**Background**

Schools and parents want a first robot that pupils from eight up build themselves and then set going without a remote control. We need a sound-started walking robot kit: a small figure that walks on two legs when somebody claps or shouts. It only has to walk straight ahead. We make school construction sets. We have our own moulding, press, wood and packing shops, and regular suppliers of turned, cast, rubber and wire goods, extrusions, electronics and catalogue drives.

**Goals**

- A clap or shout from 1 m away starts it. It walks for 3 to 8 seconds, stops by itself, and its own noise does not restart it.
- It covers at least 150 mm of smooth table per start.
- Standing, it does not tip on a 10° slope in any direction, wherever in its stride it stops.
- Pupils build it in a double lesson with small screwdrivers, pliers, a light hammer and a supervised soldering iron.
- Its pieces can be reused with our sets: holes at 5 mm pitch, 2 mm axles, 2 mm round belts.

**Constraints**

- Volume: 50,000 kits a year.
- Size when built: at most 200 mm high and 110 mm wide, at any point of the stride.
- Mass: at most 170 g with cells.
- Supply: 3 V from LR6 (AA) cells, which schools already stock. The drive is rated at 0.6 W.
- Handling: children grab it. No piece may come off, bend or break under a 20 N push along a leg, or a 5 N squeeze of the leg tops toward each other.
- Use: indoors, dry, on tables and hard floors.
- Standards: EN 71-1 and EN 62115.

## Design

**What the brief asks of the drive**

A two-legged walker lifts its own weight at every step. At the 170 g limit, a 10 mm crank needs 0.17 × 9.81 × 0.010 = 0.017 N·m before friction. My mass estimate is 140 g. Adding up the pieces comes nearer 155 g, so I use 155 g for the loads: 0.015 N·m.

**Decisions**

1. **One motor for both legs.** The robot only walks straight, so one shaft can carry two cranks half a turn apart. A motor for each leg would allow steering, but a second 30 g unit takes 155 g to 185 g, over the limit.

2. **A stock gear motor with a shaft out of both sides.** The 3 V, 0.6 W unit has a 1:48 gearbox. The motor runs free at 4,300 rpm, so the cranks turn at 4,300 / 48.2 = 89 rpm. Stalled it gives about 0.003 × 48.2 × 0.55 = 0.08 N·m, and it is rated at 0.03 N·m. With friction I estimate that walking takes 0.022 to 0.029 N·m. That is a thin margin, so mass matters, and the torque has to be measured on a walking sample before release; above 0.03 N·m the crank must be shortened. It arrives assembled and greased, which saves the pupils four gear stages.

3. **Motor upright, above the crank shaft.** The motor's end lies 53.5 mm from the shaft, and the shaft runs only about 40 mm above the floor, so it cannot hang down. The gearbox stands against a flat plywood figure, with the battery holder behind.

4. **Crank radius 10 mm.** A 15 mm crank would step further, but at the mass limit it needs 0.025 N·m before friction, which leaves too little of 0.03. At 10 mm each foot swings about 2 × 10 × (1 + 30.5/62) = 30 mm under the body.

5. **A slot in the leg instead of a link.** Each leg turns on its crank pin and slides on a fixed 2 mm rod 61 mm above the shaft. The rod clears the motor's end by 6.5 mm. The leg rocks by asin(10/61) = 9.4° each way. A swinging link would also guide it, but adds a piece and a pivot to each leg. The rod sits 51 to 71 mm from the pin, and the 44.5 mm slot holds that travel with its slide.

6. **Push-on sleeves hold the legs.** Twelve soft LDPE sleeves, 5.4 mm across with a 1.9 mm bore, grip the 2 mm shafts. On the rod, one runs in the 5.8 mm slot as slide and a second sits behind a 1.2 mm ledge, so the leg can move neither out nor in. A loose 2.7 mm spacer backs that second sleeve against the stop sleeve at the bracket, and each pin has two sleeves outside its leg: at the loosest fit, single sleeves would not hold a 5 N squeeze. Clips or nuts would hold harder, but need grooves or threads in the shafts. The inner sleeves on the rod are pushed home against the spacer, the others along until 0.3 mm of play is left on each side.

7. **Feet that reach past the middle.** A plain bar under each leg would end 38.6 mm short of the centreline, and the robot would fall inward. Two 60 mm toe rods on each bar reach 21.4 mm beyond it. Even with the centre of mass at half height, 90 mm, it tips only at atan(21.4/90) = 13°. The feet overlap, but with opposed cranks the soles are 20 mm apart in height as they pass, which leaves 13.5 mm between the 6.5 mm rods. A one-piece U foot would work too, but could not be taken apart for other builds.

8. **Crank pins of hardened steel.** A 20 N push along a leg acts 18.4 mm from the pin's seat: 20 × 18.4 / 0.785 = 470 MPa in a 2 mm pin. Soft steel would bend, so the pin is hardened to 36 HRC. The acetal seat is 5.5 mm deep with about 1 mm of wall.

9. **Crank height set by shape.** The clamp snaps over the gearbox's own locating knob, and its two dowels enter the plywood. The screws then only press; they do not place.

10. **Discs just outside the battery holder.** The holder is 32 mm wide and the discs' inner faces stand 17.5 mm from the middle, so they pass it by 1.5 mm.

11. **Sound and supply.** The microphone faces forward from a small board in front of the neck. Foam tape holds the board 2 mm off the wood, with its components behind. A timer runs the motor for about 5 seconds, then ignores sound for about a second so that stopping does not restart it. It also ignores sound for some 2 seconds after switching on. A 0.5 A resettable fuse guards against a short in the motor's circuit; whether it also trips at the 0.8 A stall is to be tested. The knife switch on the holder cuts everything.

12. **Leads that never flex.** Two leads run from the holder over the head to the board, and two from the board's foot to the motor. All stay on the body, so none crosses a joint.

**Making 50,000 kits**

- Body plate and ankle plates: 2.5 mm plywood, laser cut, with all holes in the same pass.
- Legs, foot bars and motor clamp: moulded ABS, with 0.6° of draft on the bars, the clamp and the legs' slots. The legs' side flutes and the clamp's windows need slides.
- Crank discs: moulded acetal, with slides for the belt groove.
- Sleeves and rod spacers: moulded LDPE on core pins.
- Toe rods: PA6 hexagon tube, extruded with its screw bore and sawn.
- Crank pins: made in a header, knurled at the seat, hardened and nickel plated.
- Guide rod: hard-drawn spring steel wire, 93 mm, nickel plated.
- Brackets: 0.8 mm DC01, stamped and bent in one die, nickel plated.
- Sound board: FR4, etched and machine-soldered.
- Bought: gear motor, holder with switch, cells, microphone, eyes, tape, cable tie, leads, screws and nuts.

**Building it in class**

1. Snap the clamp over the gear motor, set its dowels in the plate and screw it from behind.
2. Bolt on the brackets; bolt the holder to the back, with its nuts held beside the motor in pliers.
3. Thread the guide rod through and push on its four inner sleeves, with a spacer between the two on each side.
4. Press a pin into each disc, add its inner sleeve, and screw the discs on with the pins opposed.
5. Build each leg with its foot, slip it over pin and rod, and push on the outer sleeves.
6. Solder the leads, tie on the board, stick on the eyes and fit the cells.

For service, a leg comes off after pulling three sleeves, and the cells snap out at the back.

**Check against the brief**

- Height 200 mm: met; 182 mm to the head, about 187 mm over the leads.
- Width 110 mm: met; 100 mm over the ankle screws, and 100 + 2 × 3.8 = 108 mm over the crank pins, each with its second outer sleeve.
- Mass 170 g: not shown yet; the estimates of 140 to 155 g leave as little as 15 g, so a built kit has to be weighed with its cells.
- 3 V from LR6 cells, 0.6 W drive: met.
- Start from 1 m, run time, no self-restart: to be tested; the timer is set for about 5 s.
- 150 mm per start: to be tested. At about 60 rpm under load, 5 s gives up to 300 mm without slip.
- 10° slope: 13° by calculation; to be tested where the feet change.
- 20 N along a leg: to be tested. The pin holds, with 470 MPa against a tensile strength of about 1,100 MPa at 36 HRC, and the seat is estimated at 40 MPa, but the bought nylon shaft is highly stressed, and a hard backward twist can overload the last gear pair. Both loads must be worked out before release; if they are too high, we need a unit with a stronger shaft and gears.
- 5 N squeeze: met by calculation, even at the worst fit. The inner sleeve on the rod sees up to 5 × 106/51 = 10 N, and the outer ones on the pin the remaining 5 N. At nominal size a sleeve holds an estimated 15 N after creep, but the loosest only about 8 N on the rod and 5 N on a pin. So the spacer passes the 10 N on the rod to the bracket, and the loosest pair on a pin holds 2 × 5 = 10 N. The bracket is stressed to about 130 MPa, which its half-hard strip bears. Walking needs about 1 N.
- Reuse: met by the hole rows at 5 mm pitch in legs, feet and ankle plates, by the discs' 1.95 mm holes, which grip 2 mm axles, and by their grooves, 2.7 mm wide and 1.5 mm deep for the 2 mm belts.
- Double lesson: to be tested; the tightest sleeves need well over 35 N to push on. If pupils can't manage that, the limits on bores and shafts must be narrowed.
- EN 71-1 and EN 62115: to be tested; sharp points are the first thing to check. The foot screws' tips come level with the bars' inner faces (9.5 − 2.5 = 7 mm); if they can be felt, shorter screws must replace them. Tapping screws in the holder would stand 4.5 mm out beside the motor and have only 2.5 mm of plywood to bite on, so the holder has the brackets' blunt M2 screws and nuts. The clamp's flanges are 7 mm thick, and 6 mm blind holes bury their screws' tips; out of 2.8 mm flanges these would stand about 2.4 mm.
- Indoors, dry, on tables and hard floors: to be tested for grip; the soles are bare ABS and nylon.
- 50,000 a year: the processes above suit it, but laser hours, mould cavities and suppliers' capacity are still to be worked out.

One trade-off remains. The rigid ankles save a joint, but make the body nod as it rides over each foot.

design.py (build123d, millimetres) builds the pieces and their assembly, and ends with product, the parts list, where each made piece names the folder of its shop programs. Its other words: bodies: what moves as one, the first standing still; joins: how the copies of a body hold; joints: a tree, each at 0 in the pose drawn; holds_by: the pair that keeps a setting, or hand, or load; stops: copies that meet at the end of a range; loops: pins that close a linkage; couples: gears, screws, belts and cables; cables: drawn only; order: each copy with the way it comes from, and how far; show: about six seconds of the product at work; along: threaded on before the wire is fixed; in_place: wound, tied or threaded where it sits; yearly: how many are made in a year; spec: the ratings, loads, sizes and flows of such a product; drives: what moves each axis; balances: it walks, flies, swims or balances; tolerances: datums, sizes and fits that matter, by piece. Part 1 of 2:

FILE: design.py
"""Sound-started walking robot kit: a plywood figure, one gear motor, two cranks and two slotted legs."""
import math

from build123d import *


# ---- The kit's system
WIDTH = 100  # over the ankle screws
PITCH = 5  # of all rows of holes
PLY = 2.5
SHAFT_D = 2
SHAFT_CHAMFER = 0.3
GRIP_HOLE = 1.95  # presses on a shaft that is knurled to 2.15
RUN_HOLE = 2.15  # moulded; runs on a shaft
PUNCHED_HOLE = 2.2  # the same in sheet
SCREW_D = 2.3  # pan-head tapping screws
SCREW_HEAD_H = 1.9
PILOT_HOLE = 1.8
CLEAR_HOLE = 2.5
BLIND_HOLE, BLIND_DEPTH = 1.7, 3  # between the through holes, on the inner faces of legs and feet
DRAFT = 0.6
SLOPE = math.tan(math.radians(DRAFT))
PLAY = 0.2  # end play of running pieces
LEAD_IN = 0.25  # chamfer at the mouth of a bore
SLEEVE_D, SLEEVE_L, SLEEVE_BORE = 5.4, 3.8, 1.9  # soft polyethylene: it slides well, and holds 35 N on a shaft when new, 15 N for good
SLEEVE_BORE_LIMITS, CRANK_PIN_LIMITS, ROD_LIMITS = [-0.055, 0.035], [-0.035, 0.035], [-0.02, 0.02]  # on the diameter, before plating

# ---- Feet and legs
FOOT_L, FOOT_W, FOOT_H, FOOT_EDGE_R = 95, 7, 6.5, 0.6
FOOT_HOLES = 19
FOOT_NICKS, NICK_PITCH, NICK_W = 5, 20, 0.6  # cutting marks across the bar
FOOT_Y = WIDTH / 2 - SCREW_HEAD_H - PLY  # outer face of foot and leg
TOE_L = 60
TOE_X = (FOOT_HOLES - 1) * PITCH / 2
LEG_L, LEG_W, LEG_T = 130, 4.8, 6.5
LEG_HOLE_1 = 4  # from each end
LEG_EYE_AT, LEG_EYE_D, LEG_EYE_HOLE = 14, 8.4, 5.6  # from each end
LEG_PIN_AT = LEG_HOLE_1 + 4 * PITCH
SLOT_FROM, SLOT_TO, SLOT_W = 67.5, 112, SLEEVE_D + 0.4
RAIL_W = 8.2  # over both rails of the slot
LEDGE_DEPTH, LEDGE_T = SLEEVE_L, 1.2  # a ledge runs round the slot and the eyes, this far under the outer face
LEDGE_GAP, LEDGE_EYE_HOLE = 2.6, 4.6  # the guide rod passes freely; a sleeve on each side of the ledge keeps the leg on it
RIBS, RIB_PITCH, RIB_FROM, RIB_R = 11, 4.2, 68.8, 0.65
FLUTE_R, FLUTE_DEPTH = 2, 0.45  # groove down each side of the leg
RAIL_FLUTE_DEPTH = 0.25
LEG_PLAY = 0.3  # to each sleeve, set by pushing them along the pin and the rod; on the rod the spacer places the inner one
ANKLE_W, ANKLE_BASE_H, ANKLE_STEM_W, ANKLE_H, ANKLE_R = 20, 8.5, 10.5, 19, 3.5
ANKLE_LIFT = 0.3  # of its lower edge over the sole

# ---- Body plate; heights count from the crank shaft
HEAD_W, HEAD_FROM, HEAD_TO, HEAD_R = 90, 115, 141, 3
NECK_W, NECK_R = 30, 5
NOTCH_R = 0.25  # root of the notch under the head
TORSO_W, TORSO_FROM, TORSO_TO, TORSO_R = 60, 23, 90, 10
TONGUE_W, TONGUE_FROM, TONGUE_R = 30, 5, 3  # lower end
EYE_Y, EYE_Z, EYE_D, EYE_DOME_D, EYE_H, EYE_CARD, EYE_FILM = 30, 128, 20, 17, 4.5, 0.8, 0.3
PUPIL_D, PUPIL_DROP = 10, 2.6
TIE_Y, TIE_Z, TIE_HOLE = 7.2, 106, 3.8
TIE_W, TIE_T, TIE_SPREAD = 2.5, 0.9, 3.2  # spread: between its two turns
TIE_TEETH, TIE_TOOTH_PITCH, TIE_TOOTH_DEPTH = 3, 0.9, 0.2  # on each side
BOARD_L, BOARD_W, BOARD_T, BOARD_Z = 35, 10.5, 1, 109
BOARD_GAP, TAPE_L = 2, 4  # foam tape under the tie keeps the board's parts off the wood
MIC_D, MIC_H, MIC_X, MIC_PIN_PITCH, MIC_PIN_HOLE = 6, 5.5, 13.5, 1.9, 0.7
LEAD_D, LEAD_PAD, LEAD_X, LEAD_Y = 1.3, 1.6, 15.9, 3.6  # the leads' pads lie on the side of the wood only, away from the microphone's can
BRACKET_T, BRACKET_H, BRACKET_BEND_R, BRACKET_TIP_R = 0.8, 10, 0.5, 3
BRACKET_HOLE_1 = 5.7  # from the outer corner
BRACKET_K = 0.38
BRACKET_Z = 63.5
BOLT_D, BOLT_L, BOLT_HEAD_D, BOLT_HEAD_H = 2, 6, 4, 1.6  # ISO 7045 M2
NUT_FLATS, NUT_H, NUT_RING_H = 4, 1.6, 0.6  # ISO 10511 M2

# ---- Crank
CRANK_R = 2 * PITCH
CRANK_ANGLE = 56  # of the left pin, forward from the top
DISC_D, DISC_RIM_W, DISC_RIM_BORE = 36.5, 4.5, 30.5
DISC_Y = 17.5  # inner face: it passes the battery holder by 1.5
DISC_GROOVE_W, DISC_GROOVE_DEPTH = 2.7, 1.5
DISC_WEB_FROM, DISC_WEB_TO, DISC_DISH_D = 0.4, 2.4, 27
DISC_BOSS_D, DISC_BOSS_TO, DISC_BOSS_DEPTH, DISC_RIB_W, DISC_NAVE_D = 4.1, 6.5, 5.5, 1.1, 7.6
DISC_HUB_D, DISC_HUB_L, DISC_FIT = 8.4, 7.5, 0.1
CRANK_PIN_L = 35.3
KNURL_FROM, KNURL_TO = 0.5, DISC_BOSS_DEPTH - 0.3  # on the pin, within its seat
ROD_L = 93

# ---- The TT gear motor, bought whole: gearbox, gears, motor and strap
# Gearbox; its frame: x from the shaft to the motor, y forward, z along the shaft
BOX_W, BOX_T, BOX_END, BOX_TOP, BOX_R, BOX_EDGE_R, BOX_WALL = 22.4, 18.8, 11.2, 26, 5, 0.4, 1.3
CRADLE_TO, CRADLE_T = 38, 17.4
NOSE, NOSE_T, NOSE_HOLE = 5, 2.6, 2.6
MOUNT_X, MOUNT_Y, MOUNT_HOLE = 20.6, 8.75, 3
CORE_HOLE_X, CORE_HOLE_Y = 24.1, 9.3
BOX_SCREW_X, BOX_SCREW_Y, BOX_SCREW_D, BOX_SCREW_L, BOX_SCREW_SINK = 23, 5.2, 2, 14, 1.7
BOX_CLEAR = 2.2
KNOB_D, KNOB_H, KNOB_CHAMFER = 4, 2, 0.7  # the unit's locating knob, over the gear pin on the terminals' side
PEGS, PEG_D, PEG_H = [(x, s * y) for x, y in ((-8.1, 8.1), (7.3, 9.4)) for s in (1, -1)], 1.6, 1.8
LUG_X, LUG_W, LUG_POST, LUG_LIP, LUG_H = 32, 5.5, 1.6, 1.4, 2.3
STRAP_W, STRAP_END_W, STRAP_T, STRAP_R, STRAP_FROM, STRAP_END_TO = 10, 11.5, 1, 4, 29, 39
STRAP_CROWN_H, STRAP_CROWN_L = 1.4, 10  # raised round the motor's tail
STRAP_PULL = 0.4  # its stretch over the motor; it is drawn unstretched
CRADLE_PLAY = 0.2  # round the motor's can
OUT_D, OUT_FLATS, OUT_L, OUT_FLAT_L, OUT_HOLE = 5.4, 3.6, 36.8, 8.5, 1.9  # TT output shaft
OUT_JOURNAL, GEAR_FIT = 5.5, 0.06  # the fits let a mesh open by 0.09 at most, where its contact ratio is still over 1.2
OUT_BORE, GEAR_BORE = OUT_JOURNAL + GEAR_FIT, SHAFT_D + GEAR_FIT
GEAR_PIN_L, GEAR_PIN_ROOM = 16.7, 17  # tight in two blind sockets

# Gears (teeth, profile shift): 24/8 x 36/9 x 29/16 x 31/14 = 48.2
MODULE, PRESSURE_ANGLE, BACKLASH = 0.5, 20, 0.1
MOTOR_PINION, CROWN_TEETH = (8, 0.2), 24
CROWN_PINION, LOOSE_WHEEL = (9, 0.25), (36, -0.25)
LOOSE_PINION, THIRD_WHEEL = (16, 0.5), (29, -0.5)
THIRD_PINION, OUT_WHEEL = (14, 0.2), (31, -0.2)
GEAR_PIN_X = MODULE * (CROWN_PINION[0] + LOOSE_WHEEL[0]) / 2
CROWN_FROM, CROWN_WEB, CROWN_ROOT, CROWN_TIP, CROWN_TO = -4.6, 1.2, -2.75, -1.7, 2.9  # levels along the shaft
CROWN_R_IN, CROWN_R_OUT = 5.8, 6.8
SEAT_GAP = 0.05  # the mesh presses the crown gear on its seat
STACK_GAP = 0.1  # between gears on one axis; each stack has 0.35 to 0.4 of end play in all
LOOSE_FROM, LOOSE_WEB, LOOSE_TO = -0.9, 1.8, 4.7
THIRD_FROM, THIRD_WEB, THIRD_TO = CROWN_TO + STACK_GAP, 1.4, 7.1
OUT_WHEEL_FROM = LOOSE_TO + STACK_GAP
PINION_L, PINION_AT = 5, 5  # from the motor's face

# 130-size motor
MOTOR_D, MOTOR_T, MOTOR_L, MOTOR_CAP_R, CAN_L, CAN_WALL = 20, 15, 25, 3, 20, 0.6
MOTOR_NOSE_D, MOTOR_NOSE_L, MOTOR_TAIL_D, MOTOR_TAIL_L, MOTOR_SHAFT_L = 6, 1.6, 8, 2, 9.5
ARMATURE_D, ARMATURE_FROM, ARMATURE_L, COMMUTATOR_D = 12.6, 5, 9, 3.6
TERMINAL_X, TERMINAL_Z, TERMINAL_W, TERMINAL_T = 6.6, 21.4, 2, 0.3
LANCE_Y, LANCE_Z, LANCE_W, LANCE_L = 6.5, 12.7, 0.6, 1.4  # nicks in the can that seat the magnets

# ---- Motor clamp
CLAMP_Z, CLAMP_H, CLAMP_WALL, CLAMP_FRONT, CLAMP_FLANGE, CLAMP_W = 14.8, 15, 1.4, 2.8, 7, 30
CLAMP_HOLE_DEPTH = 6  # blind: the screws stand 5.5 out of the plate
CLAMP_INSIDE = BOX_T + 0.2
CLAMP_DRAW = 0.3  # gap under the flanges that the screws draw on
CLAMP_SCREW_Y = 2.5 * PITCH
CLAMP_WINDOW_L, CLAMP_WINDOW_H, CLAMP_WINDOW_AT, CLAMP_WINDOW_R = 6.6, 3.4, 3, 1.2
CLAMP_KNOB_FIT, CLAMP_LEAD_IN = 0.2, 1  # a hole in the wall springs over the TT knob and sets the crank's height
CLAMP_BLEND_R, CLAMP_RIM_R = 1, 0.4
DOWEL_D, DOWEL_L, DOWEL_HOLE, DOWEL_AT = 1.8, 2.2, 2, 6  # one under each flange places the clamp on the plate
CLAMP_SINK_D, CLAMP_SINK = 4, 0.8
CLAMP_NOTCH_W, CLAMP_NOTCH_H = 3.5, 1.7

# ---- Holder for two IEC LR6 (AA) cells, with a knife switch
HOLDER_L, HOLDER_W, HOLDER_H, HOLDER_Z = 58, 32, 16, 35.5
HOLDER_SCREW_Y = 11
HOLDER_WALL, HOLDER_END, HOLDER_FLOOR, HOLDER_SIDE_H = 1, 1.5, 3.3, 13.3
CELL_D, CELL_L, CELL_Y, CELL_BAY = 14.3, 50.3, 7.6, 14.7
CELL_Z = HOLDER_FLOOR + CELL_D / 2
STUD_H, RIVET_D, RIVET_HEAD_D, RIVET_HEAD_H = 0.7, 2, 5, 0.6
SPRING_L = HOLDER_L - 2 * HOLDER_END - CELL_L - STUD_H  # fitted; 8 free
BLADE_L, BLADE_W, BLADE_T, BLADE_ANGLE = 23, 4, 0.5, 32
BLADE_SHUT = math.degrees(math.asin((BLADE_W + RIVET_D) / 2 / (2 * CELL_Y)))

PLATE_X = -BOX_W / 2  # front of the body plate
ROD_X, ROD_Z = PLATE_X + BRACKET_HOLE_1 + PITCH, BRACKET_Z - PITCH / 2
PIN_X, PIN_Z = CRANK_R * math.sin(math.radians(CRANK_ANGLE)), CRANK_R * math.cos(math.radians(CRANK_ANGLE))
PIN_HEIGHT = FOOT_H + LEG_PIN_AT
RIGHT_LEAN = math.degrees(math.atan2(ROD_X + PIN_X, ROD_Z + PIN_Z))
LEFT_LEAN = math.degrees(math.atan2(ROD_X - PIN_X, ROD_Z - PIN_Z))
BODY = Pos(0, 0, PIN_HEIGHT) * Rot(0, -RIGHT_LEAN, 0) * Pos(PIN_X, 0, PIN_Z)
RIGHT = Pos(0, -FOOT_Y, 0)  # at the sole, on the outer face, y pointing inward
LEFT = BODY * Pos(PIN_X, FOOT_Y, PIN_Z) * Rot(0, LEFT_LEAN, 0) * Rot(0, 0, 180) * Pos(0, 0, -PIN_HEIGHT)
GEARBOX = BODY * Location(Plane((0, 0, 0), x_dir=(0, 0, 1), z_dir=(0, 1, 0)))
MOTOR = BODY * Pos(0, 0, BOX_TOP) * Rot(0, 180, 0)
FRONT = BODY * Location(Plane((PLATE_X, 0, 0), x_dir=(0, 1, 0), z_dir=(1, 0, 0)))  # x across, y up, z out of the chest
BACK = BODY * Location(Plane((PLATE_X - PLY, 0, 0), x_dir=(0, 0, 1), z_dir=(-1, 0, 0)))  # x up, y across, z out of the back
HOLDER = BACK * Pos(HOLDER_Z, 0, 0)
BOARD = BACK * Pos(BOARD_Z, 0, -PLY - BOARD_GAP - BOARD_T)

ON_BASE = (Align.CENTER, Align.CENTER, Align.MIN)
UNDER = (Align.CENTER, Align.CENTER, Align.MAX)
BRACKET_SCREWS = [(s * (TORSO_W / 2 - BRACKET_HOLE_1 - PITCH), BRACKET_Z + k * PITCH / 2) for s in (-1, 1) for k in (-1, 1)]
CLAMP_SCREWS = [(s * CLAMP_SCREW_Y, CLAMP_Z + k * PITCH / 2) for s in (-1, 1) for k in (-1, 1)]
CLAMP_DOWELS = [(s * CLAMP_SCREW_Y, CLAMP_Z + DOWEL_AT) for s in (-1, 1)]
HOLDER_SCREWS = [(s * HOLDER_SCREW_Y, HOLDER_Z) for s in (-1, 1)]
ANKLE_LEG_HOLES = [(0, FOOT_H + LEG_HOLE_1 + k * PITCH) for k in (0, 1)]
ANKLE_FOOT_HOLES = [(k * PITCH, FOOT_H / 2) for k in (-1, 0, 1)]
BRACKET_WING_HOLES = [(BRACKET_HOLE_1, 0), (BRACKET_HOLE_1 + PITCH, PITCH / 2), (BRACKET_HOLE_1 + PITCH, -PITCH / 2), (BRACKET_HOLE_1 + 2 * PITCH, 0)]
BRACKET_BEND_MIDDLE = BRACKET_T + BRACKET_BEND_R - math.pi / 4 * (BRACKET_BEND_R + BRACKET_K * BRACKET_T)  # of the bend, along an unfolded wing
MIC_PINS = [(MIC_X, s * MIC_PIN_PITCH / 2) for s in (-1, 1)]
LEAD_PADS = [(k * LEAD_X, s * LEAD_Y) for k in (1, -1) for s in (-1, 1)]  # supply plus, minus; motor plus, minus


def polar(radius, angle):
    return radius * math.cos(angle), radius * math.sin(angle)


def involute(angle):
    return math.tan(angle) - angle


def half_tooth(gear, radius):
    """Half the angle that a tooth takes up at this radius."""
    teeth, shift = gear
    alpha, pitch_r = math.radians(PRESSURE_ANGLE), MODULE * teeth / 2
    thickness = MODULE * (math.pi / 2 + 2 * shift * math.tan(alpha)) - BACKLASH / 2
    return thickness / 2 / pitch_r + involute(alpha) - involute(math.acos(min(1, pitch_r * math.cos(alpha) / radius)))


def tip_radius(gear):
    return MODULE * (gear[0] / 2 + gear[1] + 1)


def gear_outline(gear):
    """A spur gear with a tooth on +x."""
    teeth, shift = gear
    tip, root = tip_radius(gear), MODULE * (teeth / 2 + shift - 1.25)
    start = max(root, MODULE * teeth / 2 * math.cos(math.radians(PRESSURE_ANGLE)))
    flank = [(r, half_tooth(gear, r)) for r in (start, (start + tip) / 2, tip)]
    with BuildSketch(mode=Mode.PRIVATE) as tooth:
        with BuildLine():
            for side in (-1, 1):
                ThreePointArc(*[polar(r, side * a) for r, a in flank])
            ThreePointArc(*[polar(tip, k * flank[2][1]) for k in (-1, 0, 1)])
            Polyline(polar(start, -flank[0][1]), polar(root - 0.2, -flank[0][1]), polar(root - 0.2, flank[0][1]), polar(start, flank[0][1]))
        make_face()
    with BuildSketch(mode=Mode.PRIVATE) as outline:
        Circle(root)
        with PolarLocations(0, teeth):
            add(tooth.sketch)
    return outline.sketch


def flatted(diameter, flats):
    """A circle with two flats, square to y."""
    with BuildSketch(mode=Mode.PRIVATE) as outline:
        Circle(diameter / 2)
        Rectangle(diameter + 1, flats, mode=Mode.INTERSECT)
    return outline.sketch


def mouth(builder):
    """The edges of the bore in the lowest face."""
    return builder.faces().sort_by(Axis.Z)[0].inner_wires()[0].edges()


def shaft_end(play):
    """The section at the output shaft's very end, grown by play."""
    return flatted(OUT_D - OUT_FLAT_L * SLOPE + play, OUT_FLATS - OUT_FLAT_L * SLOPE + play)


# ---------------------------------------------------------------- plywood
def make_body_plate():
    notch_y = NECK_W / 2 - NECK_R + math.sqrt((NECK_R + NOTCH_R) ** 2 - (NECK_R - NOTCH_R) ** 2)
    with BuildPart() as plate:
        with BuildSketch():
            for width, low, high, radius in ((HEAD_W, HEAD_FROM, HEAD_TO, HEAD_R), (NECK_W, TORSO_TO - TORSO_R, HEAD_FROM, NECK_R),
                                             (TORSO_W, TORSO_FROM, TORSO_TO, TORSO_R), (TONGUE_W, TONGUE_FROM, TORSO_FROM + TORSO_R, TONGUE_R)):
                with Locations((0, (low + high) / 2)):
                    RectangleRounded(width, high - low, radius)
            Polygon((notch_y, HEAD_FROM), (-notch_y, HEAD_FROM), (-notch_y, HEAD_FROM - NOTCH_R), (NECK_R - NECK_W / 2, HEAD_FROM - NECK_R),
                    (NECK_W / 2 - NECK_R, HEAD_FROM - NECK_R), (notch_y, HEAD_FROM - NOTCH_R), align=None)
            with Locations((notch_y, HEAD_FROM - NOTCH_R), (-notch_y, HEAD_FROM - NOTCH_R)):
                Circle(NOTCH_R, mode=Mode.SUBTRACT)
            with Locations((TIE_Y, TIE_Z), (-TIE_Y, TIE_Z)):
                Circle(TIE_HOLE / 2, mode=Mode.SUBTRACT)
            for places, diameter in ((CLAMP_SCREWS + BRACKET_SCREWS + HOLDER_SCREWS, CLEAR_HOLE), (CLAMP_DOWELS, DOWEL_HOLE)):
                with Locations(places):
                    Circle(diameter / 2, mode=Mode.SUBTRACT)
        extrude(amount=PLY)
    return plate.part


def make_ankle_plate():
    with BuildPart() as plate:
        with BuildSketch() as outline:
            with Locations((0, ANKLE_LIFT)):
                Rectangle(ANKLE_W, ANKLE_BASE_H - ANKLE_LIFT, align=(Align.CENTER, Align.MIN))
                Rectangle(ANKLE_STEM_W, ANKLE_H - ANKLE_LIFT, align=(Align.CENTER, Align.MIN))
            rows = outline.vertices().group_by(Axis.Y)
            fillet(rows[2] + [v for v in rows[1] if abs(v.X) > ANKLE_STEM_W / 2 + 1], ANKLE_R)
            with Locations(ANKLE_LEG_HOLES + ANKLE_FOOT_HOLES):
                Circle(CLEAR_HOLE / 2, mode=Mode.SUBTRACT)
        extrude(amount=PLY)
    return plate.part


# ---------------------------------------------------------------- legs and feet
def make_leg():
    """Stands on z = 0; its inner face looks to +y."""
    ends = [LEG_HOLE_1, LEG_HOLE_1 + PITCH]
    row = [LEG_HOLE_1 + k * PITCH for k in range(3, 13)]
    through = [z for z in row if z != LEG_PIN_AT] + ends + [LEG_L - z for z in ends]
    blind = [z + PITCH / 2 for z in row[:-1] + ends[:1]] + [LEG_L - LEG_HOLE_1 - PITCH / 2]
    eyes, slot = [(0, LEG_EYE_AT), (0, LEG_L - LEG_EYE_AT)], (0, (SLOT_FROM + SLOT_TO) / 2)
    rail_from, rail_to = SLOT_FROM - 2, LEG_L - LEG_EYE_AT
    with BuildPart() as leg:
        for width, low, high, depth, corner in ((LEG_W, 0, LEG_L, FLUTE_DEPTH, 0.8), (RAIL_W, rail_from, rail_to, RAIL_FLUTE_DEPTH, 0.4)):
            with BuildSketch(Plane.XY.offset(low)):
                RectangleRounded(width, LEG_T, corner)
                with GridLocations(width + 2 * (FLUTE_R - depth), 0, 2, 1):
                    Circle(FLUTE_R, mode=Mode.SUBTRACT)
            extrude(amount=high - low)
        with BuildSketch(Plane.XZ):  # the rails run out into the shank
            with Locations((0, rail_from)), GridLocations(RAIL_W, 0, 2, 1):
                RegularPolygon((RAIL_W - LEG_W) / 2 - 0.1, 4)
        extrude(amount=LEG_T, both=True, mode=Mode.SUBTRACT)
        with BuildSketch(Plane.XZ):
            with Locations(eyes):
                Circle(LEG_EYE_D / 2)
            with Locations([(s * (RAIL_W / 2 - 0.2), RIB_FROM + k * RIB_PITCH) for s in (-1, 1) for k in range(RIBS)]):
                SlotOverall(2 * RIB_R + 0.4, 2 * RIB_R)
        extrude(amount=LEG_T / 2, both=True)
        for depth, outward in ((LEDGE_DEPTH, 1), (LEDGE_DEPTH + LEDGE_T, -1)):  # slot and eyes, from each side down to the ledge
            with BuildSketch(Plane.XZ.offset(LEG_T / 2 - depth)):
                with Locations(slot):
                    RectangleRounded(SLOT_W, SLOT_TO - SLOT_FROM, 0.4)
                with Locations(eyes):
                    Circle(LEG_EYE_HOLE / 2)
            extrude(amount=outward * LEG_T, taper=-DRAFT, mode=Mode.SUBTRACT)
        with BuildSketch(Plane.XZ):
            with Locations(slot):
                SlotOverall(SLOT_TO - SLOT_FROM - SLOT_W + LEDGE_GAP, LEDGE_GAP, rotation=90)
            with Locations(eyes):
                Circle(LEDGE_EYE_HOLE / 2)
            with Locations([(0, z) for z in through]):
                Circle(PILOT_HOLE / 2)
            with Locations((0, LEG_PIN_AT)):
                Circle(RUN_HOLE / 2)
        extrude(amount=LEG_T / 2, both=True, mode=Mode.SUBTRACT)
        with BuildSketch(Plane.XZ.offset(-LEG_T / 2)):
            with Locations([(0, z) for z in blind]):
                Circle(BLIND_HOLE / 2)
        extrude(amount=BLIND_DEPTH, taper=DRAFT, mode=Mode.SUBTRACT)
        with Locations(Pos(0, LEG_T / 2, LEG_PIN_AT) * Rot(-90, 0, 0)):
            CounterSinkHole(RUN_HOLE / 2, RUN_HOLE / 2 + LEAD_IN, counter_sink_angle=90)
    return leg.part


def make_foot_bar():
    """Lies along x; its inner face looks to +y."""
    with BuildPart() as bar:
        with BuildSketch(Plane.XZ):
            RectangleRounded(FOOT_L, FOOT_H, FOOT_EDGE_R)
        extrude(amount=FOOT_W / 2, both=True, taper=DRAFT)
        sides = bar.faces().sort_by(Axis.Y)
        chamfer(sides[0].edges() + sides[-1].edges(), FOOT_EDGE_R / 2)
        with BuildSketch(Plane.XZ):
            with GridLocations(PITCH, 0, FOOT_HOLES, 1):
                Circle(PILOT_HOLE / 2 - FOOT_W / 4 * SLOPE)
            with GridLocations(2 * TOE_X, 0, 2, 1):  # the toe screws pass freely, and draw the rods tight
                Circle(CLEAR_HOLE / 2 - FOOT_W / 2 * SLOPE)
            with Locations((-PITCH / 2, 0)), GridLocations(NICK_PITCH, FOOT_H, FOOT_NICKS, 2):
                RegularPolygon(NICK_W / 2, 4)
        extrude(amount=FOOT_W / 2, both=True, taper=-DRAFT, mode=Mode.SUBTRACT)
        with BuildSketch(Plane.XZ.offset(-FOOT_W / 2)):
            with GridLocations(PITCH, 0, FOOT_HOLES - 3, 1):
                Circle(BLIND_HOLE / 2)
        extrude(amount=BLIND_DEPTH, taper=DRAFT, mode=Mode.SUBTRACT)
    return bar.part


def make_toe_rod():
    """Hexagon tube, as high over its flats as the foot bar, so that both lie in the sole."""
    with BuildPart() as rod:
        with BuildSketch():
            RegularPolygon(FOOT_H / 2, 6, major_radius=False)
            Circle(PILOT_HOLE / 2, mode=Mode.SUBTRACT)
        extrude(amount=TOE_L)
    return rod.part


# ---------------------------------------------------------------- crank and guide
def make_crank_disc():
    """A V pulley; z points outward from the rim's inner face, and the crank pin sits on +x."""
    rim, middle = DISC_D / 2, DISC_RIM_W / 2
    bosses = [polar(r, k * math.pi / 2) for r in (PITCH, CRANK_R) for k in range(4)]
    with BuildPart() as disc:
        with BuildSketch(Plane.XZ):
            Polygon((0, -DISC_HUB_L), (DISC_HUB_D / 2 - 0.2, -DISC_HUB_L), (DISC_HUB_D / 2, DISC_WEB_FROM), (DISC_DISH_D / 2 - DISC_WEB_FROM, DISC_WEB_FROM),
                    (DISC_DISH_D / 2, 0), (rim, 0), (rim, middle - DISC_GROOVE_W / 2), (rim - DISC_GROOVE_DEPTH, middle - 0.3),
                    (rim - DISC_GROOVE_DEPTH, middle + 0.3), (rim, middle + DISC_GROOVE_W / 2), (rim, DISC_RIM_W), (DISC_RIM_BORE / 2, DISC_RIM_W),
                    (DISC_RIM_BORE / 2 - 0.3, DISC_WEB_TO), (DISC_NAVE_D / 2, DISC_WEB_TO), (DISC_NAVE_D / 2 - 0.15, DISC_BOSS_TO), (0, DISC_BOSS_TO), align=None)
        revolve(axis=Axis.Z)
        with BuildSketch(Plane.XY.offset(DISC_WEB_TO)):
            with Locations(bosses):
                Circle(DISC_BOSS_D / 2)
        extrude(amount=DISC_BOSS_TO - DISC_WEB_TO, taper=DRAFT)
        with BuildSketch(Plane.XY.offset(DISC_WEB_TO)):
            Rectangle(DISC_RIM_BORE + 0.4, DISC_RIB_W)
            Rectangle(DISC_RIB_W, DISC_RIM_BORE + 0.4)
        extrude(amount=DISC_RIM_W - DISC_WEB_TO)
        with Locations(Plane.XY.offset(DISC_BOSS_TO)):
            Hole(CLEAR_HOLE / 2)
            with Locations((CRANK_R, 0)):  # the crank pin's seat has no draft
                CounterSinkHole(GRIP_HOLE / 2, GRIP_HOLE / 2 + LEAD_IN, DISC_BOSS_DEPTH, 90)
        with BuildSketch(Plane.XY.offset(DISC_BOSS_TO)):
            with Locations([at for at in bosses if at[0] < CRANK_R]):
                Circle(GRIP_HOLE / 2)
        extrude(amount=-DISC_BOSS_DEPTH, taper=DRAFT, mode=Mode.SUBTRACT)
        with BuildSketch(Plane.XY.offset(OUT_L / 2 - DISC_Y)):  # socket for the TT output shaft
            add(shaft_end(DISC_FIT))
        extrude(amount=DISC_Y - OUT_L / 2 - DISC_HUB_L, taper=-DRAFT, mode=Mode.SUBTRACT)
        chamfer(mouth(disc), LEAD_IN)
    return disc.part


def shaft(length):
    with BuildPart() as wire:
        Cylinder(SHAFT_D / 2, length, align=ON_BASE)
        chamfer(wire.edges().filter_by(GeomType.CIRCLE), SHAFT_CHAMFER)
    return wire.part


def make_crank_pin():
    return shaft(CRANK_PIN_L)


def make_guide_rod():
    return shaft(ROD_L)


def make_sleeve():
    with BuildPart() as sleeve:
        Cylinder(SLEEVE_D / 2, SLEEVE_L)
        fillet(sleeve.edges().filter_by(GeomType.CIRCLE), 0.4)
        Hole(SLEEVE_BORE / 2)
        chamfer(sleeve.edges().filter_by(GeomType.CIRCLE).filter_by(lambda e: e.radius < SHAFT_D / 2), LEAD_IN)
    return sleeve.part


def make_rod_spacer():
    """Loose on the rod; it backs the leg's inner sleeve against the stop at the bracket."""
    with BuildPart() as spacer:
        Cylinder(SLEEVE_D / 2, SPACER_L)
        fillet(spacer.edges().filter_by(GeomType.CIRCLE), 0.4)
        Hole(RUN_HOLE / 2)
    return spacer.part


def bracket_wing():
    """One wing, along x from the outer corner: parallel as far as the pair of holes, then tapering to a round tip."""
    shoulder, tip = BRACKET_HOLE_1 + PITCH, BRACKET_HOLE_1 + 2 * PITCH
    slope = math.pi - math.atan2(BRACKET_H / 2, PITCH) - math.acos(BRACKET_TIP_R / math.hypot(PITCH, BRACKET_H / 2))
    dx, dy = polar(BRACKET_TIP_R, slope)
    with BuildSketch(mode=Mode.PRIVATE) as wing:
        with BuildLine():
            Polyline((tip + dx, dy), (shoulder, BRACKET_H / 2), (0, BRACKET_H / 2), (0, -BRACKET_H / 2), (shoulder, -BRACKET_H / 2), (tip + dx, -dy))
            ThreePointArc((tip + dx, -dy), (tip + BRACKET_TIP_R, 0), (tip + dx, dy))
        make_face()
        fillet(wing.vertices().group_by(Axis.X)[1], BRACKET_TIP_R)
    return wing.sketch


def make_bracket():
    """One wing lies on z = 0 along x and takes the screws; the other stands along z and takes the rod."""
    bend = BRACKET_T + BRACKET_BEND_R
    standing = Plane((BRACKET_T, 0, 0), x_dir=(0, 0, 1), z_dir=(-1, 0, 0))
    with BuildPart() as bracket:
        for plane in (Plane.XY, standing):
            with BuildSketch(plane):
                add(bracket_wing())
            extrude(amount=BRACKET_T)
        corner = bracket.edges().filter_by(Axis.Y).sort_by_distance((0, 0, 0))
        fillet(corner[1], BRACKET_BEND_R)
        fillet(bracket.edges().filter_by(Axis.Y).sort_by_distance((0, 0, 0))[0], bend)
        for plane, paired in ((Plane.XY, CLEAR_HOLE), (standing.offset(BRACKET_T).reverse(), PUNCHED_HOLE)):
            with BuildSketch(plane):
                for x, y in BRACKET_WING_HOLES + [(BRACKET_BEND_MIDDLE, 0)]:
                    with Locations((x, y)):
                        Circle((paired if y else PUNCHED_HOLE) / 2)
            extrude(amount=bend, mode=Mode.SUBTRACT)
    return bracket.part


def make_motor_clamp():
    """A U over the gearbox; z points out of the chest, y up."""
    top, inner, outer = BOX_W + CLAMP_FRONT, CLAMP_INSIDE / 2, CLAMP_INSIDE / 2 + CLAMP_WALL
    seat, lean = CLAMP_DRAW + CLAMP_FLANGE, BOX_W * SLOPE
    half = [(inner, BOX_W), (inner + lean, CLAMP_DRAW), (CLAMP_W / 2, CLAMP_DRAW), (CLAMP_W / 2 - CLAMP_FLANGE * SLOPE, seat), (outer + lean, seat), (outer, top)]
    with BuildPart() as clamp:
        with BuildSketch(Plane.XZ) as section:
            Polygon(*half, *[(-x, z) for x, z in reversed(half)], align=None)
            feet, roots, bends, shoulders = (row.sort_by(lambda v: abs(v.X))[:2] for row in section.vertices().group_by(Axis.Y))
            chamfer(feet, CLAMP_LEAD_IN)
            fillet(roots + shoulders, CLAMP_BLEND_R)
            fillet(bends, BOX_EDGE_R)
        extrude(amount=CLAMP_H / 2, both=True)
        with BuildSketch(Plane.XY.offset(CLAMP_DRAW)):
            RectangleRounded(CLAMP_W + 1, CLAMP_H, 1.5)
        extrude(amount=top, taper=DRAFT, mode=Mode.INTERSECT)
        fillet(clamp.faces().sort_by(Axis.Z)[-1].edges().filter_by(Axis.X), CLAMP_RIM_R)
        with BuildSketch(Plane.XY.offset(top)):
            with GridLocations(2 * outer, CLAMP_H, 2, 2):
                RectangleRounded(2 * CLAMP_NOTCH_W, 2 * CLAMP_NOTCH_H, 1)
        extrude(amount=-CLAMP_FRONT / 2, mode=Mode.SUBTRACT)
        with Locations(Plane.XY.offset(top)):
            with GridLocations(PITCH, PITCH, 4, 2):
                CounterBoreHole(CLEAR_HOLE / 2, CLAMP_SINK_D / 2, CLAMP_SINK, CLAMP_FRONT)
            with GridLocations(PITCH, PITCH, 3, 3):
                Hole(PILOT_HOLE / 2, CLAMP_FRONT)
        with Locations([Pos(x, y - CLAMP_Z, CLAMP_DRAW) * Rot(180, 0, 0) for x, y in CLAMP_SCREWS]):
            CounterSinkHole(PILOT_HOLE / 2, PILOT_HOLE / 2 + LEAD_IN, CLAMP_HOLE_DEPTH, 90)
        with Locations([(x, y - CLAMP_Z, CLAMP_DRAW) for x, y in CLAMP_DOWELS]):
            Cylinder(DOWEL_D / 2, DOWEL_L, align=UNDER)
        chamfer(clamp.edges().group_by(Axis.Z)[0], SHAFT_CHAMFER)
        with BuildSketch(Plane.YZ) as windows:
            with Locations((CLAMP_WINDOW_AT, seat)):
                Rectangle(CLAMP_WINDOW_H, CLAMP_WINDOW_L, align=(Align.CENTER, Align.MIN))
            fillet(windows.vertices().group_by(Axis.Y)[-1], CLAMP_WINDOW_R)
            with Locations((GEAR_PIN_X - CLAMP_Z, BOX_W / 2)):
                SlotCenterToCenter(CLAMP_DRAW, KNOB_D + CLAMP_KNOB_FIT, rotation=90)
        extrude(amount=CLAMP_W, both=True, mode=Mode.SUBTRACT)
    return clamp.part


# ---------------------------------------------------------------- the circuit
def make_sound_board():
    """Its small parts and the leads' pads lie on top, turned to the wood; the microphone stands on the underside."""
    with BuildPart() as board:
        with BuildSketch():
            Rectangle(BOARD_L, BOARD_W)
            with Locations(MIC_PINS):
                Circle(MIC_PIN_HOLE / 2, mode=Mode.SUBTRACT)
        extrude(amount=BOARD_T)
    return board.part


# ---------------------------------------------------------------- bought: the gear motor
def gearbox_shell():
    """What both halves share; the seam lies on z = 0."""
    high, floor = BOX_T / 2, BOX_T / 2 - BOX_WALL
    centre, length = (BOX_TOP - BOX_END) / 2, BOX_TOP + BOX_END
    with BuildPart(mode=Mode.PRIVATE) as room:
        with BuildSketch() as inside:
            with Locations((centre, 0)):
                Rectangle(length - 2 * BOX_WALL, BOX_W - 2 * BOX_WALL)
            fillet(inside.vertices().group_by(Axis.X)[0], BOX_R - BOX_WALL)
        extrude(amount=floor, taper=DRAFT)
        for side in (-1, 1):
            for x, y, radius, flare in ((MOUNT_X, MOUNT_Y, MOUNT_HOLE / 2 + 1.1, 0.15), (BOX_SCREW_X, BOX_SCREW_Y, BOX_SCREW_D, 0.9), (CORE_HOLE_X, MOUNT_Y, 2.6, 0.15)):
                with Locations((x, side * y)):
                    Cone(radius, radius + flare, floor, align=ON_BASE, mode=Mode.SUBTRACT)
        with Locations(PEGS):
            Cone(PEG_D + 0.1, PEG_D + 0.25, floor, align=ON_BASE, mode=Mode.SUBTRACT)
    with BuildPart(mode=Mode.PRIVATE) as cradle:
        with BuildSketch(Plane.YZ.offset(BOX_TOP - BOX_WALL / 2)):
            add(flatted(BOX_W - 0.2, CRADLE_T))
            add(flatted(MOTOR_D + CRADLE_PLAY, MOTOR_T + CRADLE_PLAY), mode=Mode.SUBTRACT)
        extrude(amount=CRADLE_TO)
        with BuildSketch(Plane.XZ):  # its flat runs out into the gearbox's face
            Polygon((BOX_TOP - BOX_EDGE_R, CRADLE_T / 2), (STRAP_FROM, CRADLE_T / 2), (BOX_TOP - BOX_EDGE_R, high), align=None)
        extrude(amount=math.sqrt((BOX_W - 0.4) ** 2 - CRADLE_T ** 2) / 2, both=True)
        with BuildSketch():
            Rectangle(2 * CRADLE_TO, 2 * BOX_W)
        extrude(amount=high, taper=DRAFT, mode=Mode.INTERSECT)
    with BuildPart() as shell:
        with BuildSketch() as outside:
            with Locations((centre, 0)):
                Rectangle(length, BOX_W)
            fillet(outside.vertices().group_by(Axis.X)[0], BOX_R)
        extrude(amount=high, taper=DRAFT)
        fillet(shell.faces().sort_by(Axis.Z)[-1].edges(), BOX_EDGE_R)
        add(room.part, mode=Mode.SUBTRACT)
        add(cradle.part)
        with BuildSketch():
            with Locations((-BOX_END - NOSE / 2 + 0.5, 0)):
                RectangleRounded(NOSE + 1, NOSE, 0.8)
        extrude(amount=NOSE_T / 2)
        with Locations((BOX_TOP, 0)):
            Cylinder(MOTOR_NOSE_D / 2 + 0.05, 4 * BOX_WALL, rotation=(0, 90, 0), mode=Mode.SUBTRACT)
        # hook for the strap, over a window through which the core forms its lip
        with Locations((LUG_X, 0, CRADLE_T / 2)):
            Box(LUG_POST, LUG_W, LUG_H, align=(Align.MIN, Align.CENTER, Align.MIN))
            Box(LUG_LIP, LUG_W, LUG_H, align=(Align.MAX, Align.CENTER, Align.MIN))
        with Locations((LUG_X, 0)):
            Box(LUG_LIP, LUG_W, CRADLE_T / 2 + STRAP_T + PLAY, align=(Align.MAX, Align.CENTER, Align.MIN), mode=Mode.SUBTRACT)
        with BuildSketch():
            with Locations((-BOX_END - NOSE / 2, 0)):
                Circle(NOSE_HOLE / 2)
            with Locations((MOUNT_X, 0)), GridLocations(0, 2 * MOUNT_Y, 1, 2):
                Circle(MOUNT_HOLE / 2 + high * SLOPE)
            with Locations((CORE_HOLE_X, 0)), GridLocations(0, 2 * CORE_HOLE_Y, 1, 2):
                Circle(PILOT_HOLE / 2)
        extrude(amount=high, taper=DRAFT, mode=Mode.SUBTRACT)
    return shell.part


def make_gearbox_base():
    """The right half: it has the knob, the pegs, the deep socket for the gear pin, and the seats of the crown gear and the loose gear."""
    floor = BOX_T / 2 - BOX_WALL
    with BuildPart() as base:
        add(gearbox_shell())
        for x, radius, level in ((0, OUT_BORE / 2 + 1.15, STACK_GAP - LOOSE_FROM), (GEAR_PIN_X, SHAFT_D + 0.1, SEAT_GAP - CROWN_FROM)):
            with Locations((x, 0, level)):
                Cone(radius, radius + 0.12, floor - level, align=ON_BASE)
        with Locations(PEGS):
            Cylinder(PEG_D / 2, PEG_H, align=UNDER)
        chamfer(base.edges().group_by(Axis.Z)[0], 0.3)
        with Locations((GEAR_PIN_X, 0, BOX_T / 2)):
            Cylinder(KNOB_D / 2, KNOB_H, align=ON_BASE)
        chamfer(base.edges(Select.LAST).group_by(Axis.Z)[-1], KNOB_CHAMFER)
        Hole(OUT_BORE / 2)
        with Locations((GEAR_PIN_X, 0)):
            Cylinder(SHAFT_D / 2, GEAR_PIN_ROOM / 2, align=ON_BASE, mode=Mode.SUBTRACT)
        with Locations((BOX_SCREW_X, 0)), GridLocations(0, 2 * BOX_SCREW_Y, 1, 2):
            Cylinder(BOX_SCREW_D / 2, floor, align=ON_BASE, mode=Mode.SUBTRACT)
    return base.part


def make_gearbox_lid():
    """The left half: it takes the pegs and the heads of the two screws."""
    floor = BOX_T / 2 - BOX_WALL
    with BuildPart() as lid:
        add(gearbox_shell())
        with Locations((GEAR_PIN_X, 0, THIRD_TO + PLAY)):
            Cylinder(SHAFT_D + 0.1, floor - THIRD_TO - PLAY, align=ON_BASE)
        with Locations(PEGS):
            Cone(PEG_D / 2 + 0.07, PEG_D / 2 + 0.02, 2 * PEG_H, align=ON_BASE, mode=Mode.SUBTRACT)
        with Locations((GEAR_PIN_X, 0)):
            Cylinder(SHAFT_D / 2, GEAR_PIN_ROOM / 2, align=ON_BASE, mode=Mode.SUBTRACT)
        with Locations((0, 0, BOX_T / 2)):
            Hole(OUT_BORE / 2)
            with Locations((BOX_SCREW_X, 0)), GridLocations(0, 2 * BOX_SCREW_Y, 1, 2):
                Hole(BOX_SCREW_D, BOX_SCREW_SINK)
        with Locations((BOX_SCREW_X, 0)), GridLocations(0, 2 * BOX_SCREW_Y, 1, 2):
            Cone(BOX_CLEAR / 2 + floor * SLOPE, BOX_CLEAR / 2, floor, align=ON_BASE, mode=Mode.SUBTRACT)
    return lid.part


def strap_section(offset):
    """The inside of the strap seen along x, grown by offset; its legs splay by the draft."""
    top = BOX_TOP + MOTOR_L - STRAP_PULL + offset
    half = [(CRADLE_T / 2 + offset + (CRADLE_TO - z) * SLOPE, z) for z in (0, top)]
    with BuildSketch(mode=Mode.PRIVATE) as section:
        Polygon(*half, *[(-y, z) for y, z in reversed(half)], align=None)
        fillet(section.vertices().group_by(Axis.Y)[-1], STRAP_R + offset)
    return section.sketch


def make_motor_strap():
    """A U over the motor's end; z runs along the motor, from the crank shaft."""
    crown = STRAP_T + STRAP_CROWN_H
    with BuildPart() as strap:
        with BuildSketch(Plane.YZ):
            add(strap_section(STRAP_T))
            with Locations((0, BOX_TOP + MOTOR_L - STRAP_PULL)):
                Trapezoid(STRAP_CROWN_L + 2 * crown, crown, 45, align=(Align.CENTER, Align.MIN))
            add(strap_section(0), mode=Mode.SUBTRACT)
        extrude(amount=STRAP_END_W, both=True)
        with BuildSketch(Plane.XZ):
            with Locations((0, (STRAP_FROM + STRAP_END_TO) / 2)):
                RectangleRounded(STRAP_END_W, STRAP_END_TO - STRAP_FROM, 1)
            with Locations((0, STRAP_END_TO)):
                Rectangle(STRAP_W, MOTOR_L, align=(Align.CENTER, Align.MIN))
            with Locations((0, LUG_X)):
                Rectangle(LUG_W + 0.6, LUG_POST + LUG_LIP + 1, align=(Align.CENTER, Align.MIN), mode=Mode.SUBTRACT)
        extrude(amount=BOX_T, both=True, mode=Mode.INTERSECT)
        with Locations((0, 0, BOX_TOP + MOTOR_L + crown)):
            Hole(MOTOR_TAIL_D / 2 + 0.1, crown + STRAP_T)
    return strap.part


def make_gear_pin():
    return shaft(GEAR_PIN_L)


def make_motor_pinion():
    with BuildPart() as pinion:
        extrude(gear_outline(MOTOR_PINION), amount=PINION_L)
        Hole(SHAFT_D / 2)
        chamfer(mouth(pinion), LEAD_IN)
    return pinion.part


def crown_tooth_section(radius):
    """A face-gear tooth at one radius: the rack that meshes with the motor pinion there."""
    rolling = radius * MOTOR_PINION[0] / CROWN_TEETH
    slope = math.tan(math.acos(MODULE * MOTOR_PINION[0] / 2 * math.cos(math.radians(PRESSURE_ANGLE)) / rolling))
    thickness = 2 * rolling * (math.pi / MOTOR_PINION[0] - half_tooth(MOTOR_PINION, rolling)) - BACKLASH
    root, tip = (thickness / 2 - (level + rolling) * slope for level in (CROWN_ROOT, CROWN_TIP))
    return (-root, CROWN_ROOT), (root, CROWN_ROOT), (tip, CROWN_TIP), (-tip, CROWN_TIP)


def make_crown_gear():
    with BuildPart(mode=Mode.PRIVATE) as tooth:
        for radius in (CROWN_R_IN, CROWN_R_OUT):
            with BuildSketch(Plane.YZ.offset(radius)):
                Polygon(*crown_tooth_section(radius), align=None)
        loft()
    with BuildPart() as gear:
        with Locations((0, 0, CROWN_FROM)):
            Cylinder(CROWN_R_OUT + 0.1, CROWN_ROOT - CROWN_FROM, align=ON_BASE)
        with Locations((0, 0, CROWN_FROM + CROWN_WEB)):
            Cylinder(CROWN_R_IN - 0.1, CROWN_WEB, align=ON_BASE, mode=Mode.SUBTRACT)
        with PolarLocations(0, CROWN_TEETH):
            add(tooth.part)
        with BuildSketch(Plane.XY.offset(CROWN_FROM)):
            add(gear_outline(CROWN_PINION))
        extrude(amount=CROWN_TO - CROWN_FROM)
        Hole(GEAR_BORE / 2)
        chamfer(mouth(gear), LEAD_IN)
    return gear.part


def compound_gear(wheel, pinion, web, length, bore):
    with BuildPart() as gear:
        extrude(gear_outline(wheel), amount=web)
        extrude(gear_outline(pinion), amount=length)
        Hole(bore / 2)
        chamfer(mouth(gear), LEAD_IN)
    return gear.part


def make_loose_gear():
    return compound_gear(LOOSE_WHEEL, LOOSE_PINION, LOOSE_WEB, LOOSE_TO - LOOSE_FROM, OUT_BORE)


def make_third_gear():
    return compound_gear(THIRD_WHEEL, THIRD_PINION, THIRD_WEB, THIRD_TO - THIRD_FROM, GEAR_BORE)


def make_output_shaft():
    """Both ends taper by the draft; their flatted lengths have the TT sizes in the middle."""
    half = OUT_L / 2
    with BuildPart() as output:
        Cylinder(OUT_JOURNAL / 2, OUT_L - 2 * OUT_FLAT_L)
        for side in (1, -1):
            with BuildSketch(Plane((0, 0, side * half), x_dir=(1, 0, 0), z_dir=(0, 0, -side))):  # looking inward
                add(shaft_end(0))
            extrude(amount=OUT_FLAT_L, taper=-DRAFT)
            chamfer(output.faces().sort_by(Axis.Z)[-1 if side > 0 else 0].edges(), 0.3)
        with BuildSketch(Plane.XY.offset(OUT_WHEEL_FROM)):
            add(gear_outline(OUT_WHEEL))
        extrude(amount=THIRD_TO - OUT_WHEEL_FROM)
        with Locations((0, 0, THIRD_TO)):  # thrust collar
            Cylinder(OUT_D / 2 + 1, BOX_T / 2 - BOX_WALL - PLAY - THIRD_TO, align=ON_BASE)
        with BuildSketch():
            Circle(OUT_HOLE / 2 - half * SLOPE)
        extrude(amount=half, both=True, taper=-DRAFT, mode=Mode.SUBTRACT)
    return output.part


# ---------------------------------------------------------------- bought: the gear motor's motor (shaft along +z from its face)
def make_motor_can():
    with BuildPart() as can:
        extrude(flatted(MOTOR_D, MOTOR_T), amount=-CAN_L)
        fillet(can.edges().group_by(Axis.Z)[-1], 0.5)
        Cylinder(MOTOR_NOSE_D / 2, MOTOR_NOSE_L, align=ON_BASE)
        with BuildSketch(Plane.XY.offset(-CAN_WALL)):
            add(flatted(MOTOR_D - 2 * CAN_WALL, MOTOR_T - 2 * CAN_WALL))
        extrude(amount=-CAN_L, mode=Mode.SUBTRACT)
        Hole(SHAFT_D / 2 + 0.03)
        with Locations((0, 0, -CAN_L)), GridLocations(MOTOR_D, 3.2, 2, 2):  # slits beside the tabs that hold the cap
            Box(3, 0.7, 3, mode=Mode.SUBTRACT)
        with Locations((0, 0, -LANCE_Z)), GridLocations(0, 2 * LANCE_Y, 1, 2):
            Box(MOTOR_D, LANCE_W, LANCE_L, mode=Mode.SUBTRACT)
    return can.part


def make_motor_magnet():
    with BuildPart() as magnet:
        with BuildSketch(Plane.XY.offset(2 - ARMATURE_FROM)):
            Circle(MOTOR_D / 2 - CAN_WALL)
            Circle(ARMATURE_D / 2 + 0.4, mode=Mode.SUBTRACT)
            with Locations((MOTOR_D / 2, 0)):
                Rectangle(MOTOR_D - 7, MOTOR_T - 3, mode=Mode.INTERSECT)
        extrude(amount=-ARMATURE_L - 4)
    return magnet.part


def make_motor_brush():
    """A leaf that lies on the commutator, runs out through the cap's flat side and ends in the terminal's eye."""
    face = MOTOR_T / 2
    with BuildPart() as brush:
        with BuildSketch():
            with BuildLine():
                Polyline((COMMUTATOR_D / 2, 2), (COMMUTATOR_D / 2, -face - TERMINAL_T), (TERMINAL_X + 1, -face - TERMINAL_T), (TERMINAL_X + 1, -face),
                         (COMMUTATOR_D / 2 + TERMINAL_T, -face), (COMMUTATOR_D / 2 + TERMINAL_T, 2), close=True)
            make_face()
        extrude(amount=TERMINAL_W / 2, both=True)
        fillet(brush.edges().filter_by(Axis.Y).group_by(Axis.X)[-1], 0.9)
        with Locations(Plane.XZ.offset(face + TERMINAL_T)), Locations((TERMINAL_X, 0)):
            Hole(0.5, TERMINAL_T)
    return brush.part


def make_motor_cap():
    with BuildPart() as cap:
        with BuildSketch(Plane.XY.offset(-CAN_L)):
            add(flatted(MOTOR_D, MOTOR_T))
        extrude(amount=CAN_L - MOTOR_L)
        fillet(cap.edges().group_by(Axis.Z)[0], MOTOR_CAP_R)
        with Locations((0, 0, -MOTOR_L)):
            Cylinder(MOTOR_TAIL_D / 2, MOTOR_TAIL_L, align=UNDER)
        with BuildSketch(Plane.XY.offset(-CAN_L)):
            add(flatted(MOTOR_D - 5, MOTOR_T - 3))
        extrude(amount=CAN_L - MOTOR_L + 1.2, mode=Mode.SUBTRACT)
        Hole(SHAFT_D / 2 + 0.03, MOTOR_L + MOTOR_TAIL_L)
        with Locations((0, 0, -CAN_L)), GridLocations(MOTOR_D, 0, 2, 1):  # pockets for the can's tabs
            Box(2, 3.9, MOTOR_L, align=UNDER, mode=Mode.SUBTRACT)
        with Locations((0, -MOTOR_T / 2, -TERMINAL_Z)), GridLocations(COMMUTATOR_D + TERMINAL_T, 0, 2, 1):
            Box(TERMINAL_T, 4, TERMINAL_W, mode=Mode.SUBTRACT)
    return cap.part


def make_motor_rotor():
    """Its shaft is knurled to 2.15 under the pinion and runs in two bushes; knurl and bushes aren't drawn"""
    with BuildPart() as rotor:
        with BuildSketch(Plane.XY.offset(-ARMATURE_FROM)):  # three poles
            Circle(ARMATURE_D / 2)
            Circle(ARMATURE_D / 2 - 1, mode=Mode.SUBTRACT)
            with PolarLocations(ARMATURE_D / 2, 3, 60):
                Rectangle(4, 2, mode=Mode.SUBTRACT)
            with PolarLocations(ARMATURE_D / 4 - 0.2, 3):
                Rectangle(ARMATURE_D / 2 - 0.4, 2)
            Circle(2)
        extrude(amount=-ARMATURE_L)
        with Locations((0, 0, MOTOR_SHAFT_L)):
            Cylinder(SHAFT_D / 2, MOTOR_SHAFT_L + MOTOR_L + MOTOR_TAIL_L + 0.5, align=UNDER)
        with Locations((0, 0, -CAN_WALL - 0.1)):  # thrust washer
            Cylinder(COMMUTATOR_D / 2, 1, align=UNDER)
        with Locations((0, 0, -MOTOR_L + 1.3)):
            Cylinder(COMMUTATOR_D / 2, 6, align=ON_BASE)
    return rotor.part


def make_motor_coil():
    with BuildPart() as coil:
        with BuildSketch(Plane.YZ.offset(2)):
            with Locations((0, -ARMATURE_FROM - ARMATURE_L / 2)):
                RectangleRounded(5.4, ARMATURE_L + 3.4, 1.7)
                Rectangle(2, ARMATURE_L, mode=Mode.SUBTRACT)
        extrude(amount=2.5)
    return coil.part

# ---------------------------------------------------------------- bought: the supply
def make_holder_case():
    inside = HOLDER_L - 2 * HOLDER_END
    with BuildPart() as case:
        with BuildSketch():
            RectangleRounded(HOLDER_L, HOLDER_W, 1)
        extrude(amount=HOLDER_H)
        Box(inside, HOLDER_W - 2 * HOLDER_WALL, HOLDER_FLOOR - HOLDER_WALL, align=ON_BASE, mode=Mode.SUBTRACT)
        with Locations((0, 0, HOLDER_FLOOR)):
            Box(inside, HOLDER_W - 2 * HOLDER_WALL, HOLDER_H, align=ON_BASE, mode=Mode.SUBTRACT)
            with GridLocations(inside / 2, 0, 2, 1):  # saddles, whose horns snap over the cells
                Box(6, HOLDER_W - HOLDER_WALL, HOLDER_SIDE_H - HOLDER_FLOOR, align=ON_BASE)
        with Locations((0, 0, HOLDER_SIDE_H)):
            Box(inside, HOLDER_W, HOLDER_H, align=ON_BASE, mode=Mode.SUBTRACT)
        with Locations((0, 0, CELL_Z)), GridLocations(0, 2 * CELL_Y, 1, 2):
            Cylinder(CELL_BAY / 2, inside, rotation=(0, 90, 0), mode=Mode.SUBTRACT)
            Cylinder(RIVET_D / 2, HOLDER_L, rotation=(0, 90, 0), mode=Mode.SUBTRACT)
        with GridLocations(0, 2 * HOLDER_SCREW_Y, 1, 2):  # wells that sink the screws' heads under the cells
            Cylinder(3.4, HOLDER_FLOOR - 0.5, align=ON_BASE)
            with Locations((0, 0, HOLDER_FLOOR)):
                CounterBoreHole(CLEAR_HOLE / 2, 2.4, HOLDER_FLOOR - HOLDER_WALL, HOLDER_FLOOR)
        with Locations((-HOLDER_L / 2, CELL_Y + BLADE_W / 2 + 1, HOLDER_H - 1.5)):  # stop for the open blade
            Box(3, 2, 2)
    return case.part


def contact_rivet():
    """Along z from the inside of the end wall; its head leaves room for a tag or the blade."""
    with BuildPart() as rivet:
        Cylinder(RIVET_D / 2, HOLDER_END + BLADE_T, align=UNDER)
        with Locations((0, 0, -HOLDER_END - BLADE_T)):
            Cylinder(RIVET_HEAD_D / 2, RIVET_HEAD_H, align=UNDER)
    return rivet.part


def make_holder_stud():
    with BuildPart() as stud:
        add(contact_rivet())
        Cylinder(RIVET_HEAD_D / 2, STUD_H, align=ON_BASE)
    return stud.part


def make_holder_spring():
    with BuildPart() as spring:
        add(contact_rivet())
        Cylinder(3.5, SPRING_L, align=ON_BASE)
        with Locations((0, 0, 0.5)):
            Cylinder(3, SPRING_L, align=ON_BASE, mode=Mode.SUBTRACT)
    return spring.part


def make_switch_blade():
    with BuildPart() as blade:
        with BuildSketch():
            with Locations((BLADE_L / 2, 0)):
                SlotCenterToCenter(BLADE_L, BLADE_W)
            Circle(RIVET_D / 2, mode=Mode.SUBTRACT)
        extrude(amount=BLADE_T)
    return blade.part


def make_cell():
    with BuildPart() as cell:
        Cylinder(CELL_D / 2, CELL_L - 1.2, align=ON_BASE)
        chamfer(cell.edges().filter_by(GeomType.CIRCLE), 0.4)
        Cylinder(2.55, CELL_L, align=ON_BASE)
    return cell.part


# ---------------------------------------------------------------- bought: the face and small goods
def make_eye_back():
    with BuildPart() as back:
        Cylinder(EYE_D / 2, EYE_CARD, align=ON_BASE)
    return back.part


def eye_film(pupil):
    """The domed film of an eye; the loose pupil is drawn lying in the film"""
    with BuildPart() as film:
        with BuildSketch(Plane.XZ):
            Ellipse(EYE_DOME_D / 2, EYE_H)
            Rectangle(EYE_D, 2 * EYE_FILM)
            Ellipse(EYE_DOME_D / 2 - EYE_FILM, EYE_H - EYE_FILM, mode=Mode.SUBTRACT)
            Rectangle(EYE_D, EYE_D, align=Align.MIN, mode=Mode.INTERSECT)
        revolve(axis=Axis.Z)
        with Locations((0, -PUPIL_DROP)):
            Cylinder(PUPIL_D / 2, 2 * EYE_H, align=ON_BASE, mode=pupil)
    return film.part


def make_eye_dome():
    return eye_film(Mode.SUBTRACT)


def make_eye_pupil():
    return eye_film(Mode.INTERSECT)


def make_microphone():
    with BuildPart() as capsule:
        Cylinder(MIC_D / 2, MIC_H, align=UNDER)
        fillet(capsule.edges().group_by(Axis.Z)[0], 0.3)
        with GridLocations(0, MIC_PIN_PITCH, 1, 2):
            Cylinder(MIC_PIN_HOLE / 2 - 0.05, BOARD_T + 0.8, align=ON_BASE)
    return capsule.part


def make_microphone_felt():
    with BuildPart() as felt:
        Cylinder(MIC_D / 2 - 0.4, 0.2, align=UNDER)
    return felt.part


def make_foam_tape():
    with BuildPart() as tape:
        Box(TAPE_L, BOARD_W - 1, BOARD_GAP, align=ON_BASE)
    return tape.part


def make_cable_tie():
    """Twice round the board and through both holes; z points out of the chest. Only the front of the second turn is drawn"""
    span, top = TIE_Y - TIE_HOLE / 2 + 0.5, BOARD_GAP + BOARD_T
    with BuildPart() as tie:
        with BuildSketch(Plane.XZ):
            with Locations((0, (top - PLY) / 2)):
                RectangleRounded(2 * (span + TIE_T), top + PLY + 2 * TIE_T, TIE_T + 0.2)
                RectangleRounded(2 * span, top + PLY, 0.2, mode=Mode.SUBTRACT)
            with Locations((0, top / 2)), GridLocations(2 * (span + TIE_T), TIE_TOOTH_PITCH, 2, TIE_TEETH):
                RegularPolygon(TIE_TOOTH_DEPTH, 4, mode=Mode.SUBTRACT)
        extrude(amount=TIE_W / 2, both=True)
        with BuildSketch(Plane.XY.offset(top)):  # the second turn lies aslant
            Polygon((-span, -TIE_W / 2 + 0.4), (span + TIE_T, TIE_SPREAD - TIE_W / 2), (span + TIE_T, TIE_SPREAD + TIE_W / 2), (-span, TIE_W / 2 + 0.4), align=None)
        extrude(amount=TIE_T)
        with BuildSketch(Plane.YZ.offset(span)):
            Polygon((-TIE_W / 2, 0), (TIE_W / 2, 0), (TIE_SPREAD + TIE_W / 2, top), (TIE_SPREAD - TIE_W / 2, top), align=None)
        extrude(amount=TIE_T)
        with Locations((span / 2 + 1, -0.5, top)):  # ratchet head
            Box(4.4, 4.2, 3.6, align=ON_BASE)
        fillet(tie.edges().group_by(Axis.Z)[-1], 0.8)
    return tie.part


def pan_screw(diameter, length, head, high, point, tip):
    with BuildPart() as screw:
        with BuildSketch(Plane.XZ):
            with BuildLine():
                Polyline((0.3 * head, high), (0, high), (0, -length), (tip / 2, -length), (diameter / 2, point - length), (diameter / 2, 0), (head / 2, 0), (head / 2, high / 2))
                RadiusArc((head / 2, high / 2), (0.3 * head, high), -0.6 * high)
            make_face()
        revolve(axis=Axis.Z)
        for plane in (Plane.XZ, Plane.YZ):  # cross recess
            with BuildSketch(plane):
                Polygon((-0.3 * head, high + 0.1), (-0.1 * head, 0.3 * high), (0.1 * head, 0.3 * high), (0.3 * head, high + 0.1), align=None)
            extrude(amount=0.12 * diameter, both=True, mode=Mode.SUBTRACT)
    return screw.part


def tapping_screw(diameter, length):
    return pan_screw(diameter, length, 1.9 * diameter, 0.83 * diameter, 0.8 * diameter, 0.2 * diameter)


def machine_screw():
    return pan_screw(BOLT_D, BOLT_L, BOLT_HEAD_D, BOLT_HEAD_H, 0.25, BOLT_D - 0.5)


def lock_nut():
    with BuildPart() as nut:
        with BuildSketch():
            RegularPolygon(NUT_FLATS / 2, 6, major_radius=False, rotation=30)
        extrude(amount=NUT_H)
        with Locations((0, 0, NUT_H)):  # the nylon ring's crown
            Cone(NUT_FLATS / 2 - 0.1, NUT_FLATS / 2 - 0.4, NUT_RING_H, align=ON_BASE)
        Hole(BOLT_D / 2)
    return nut.part
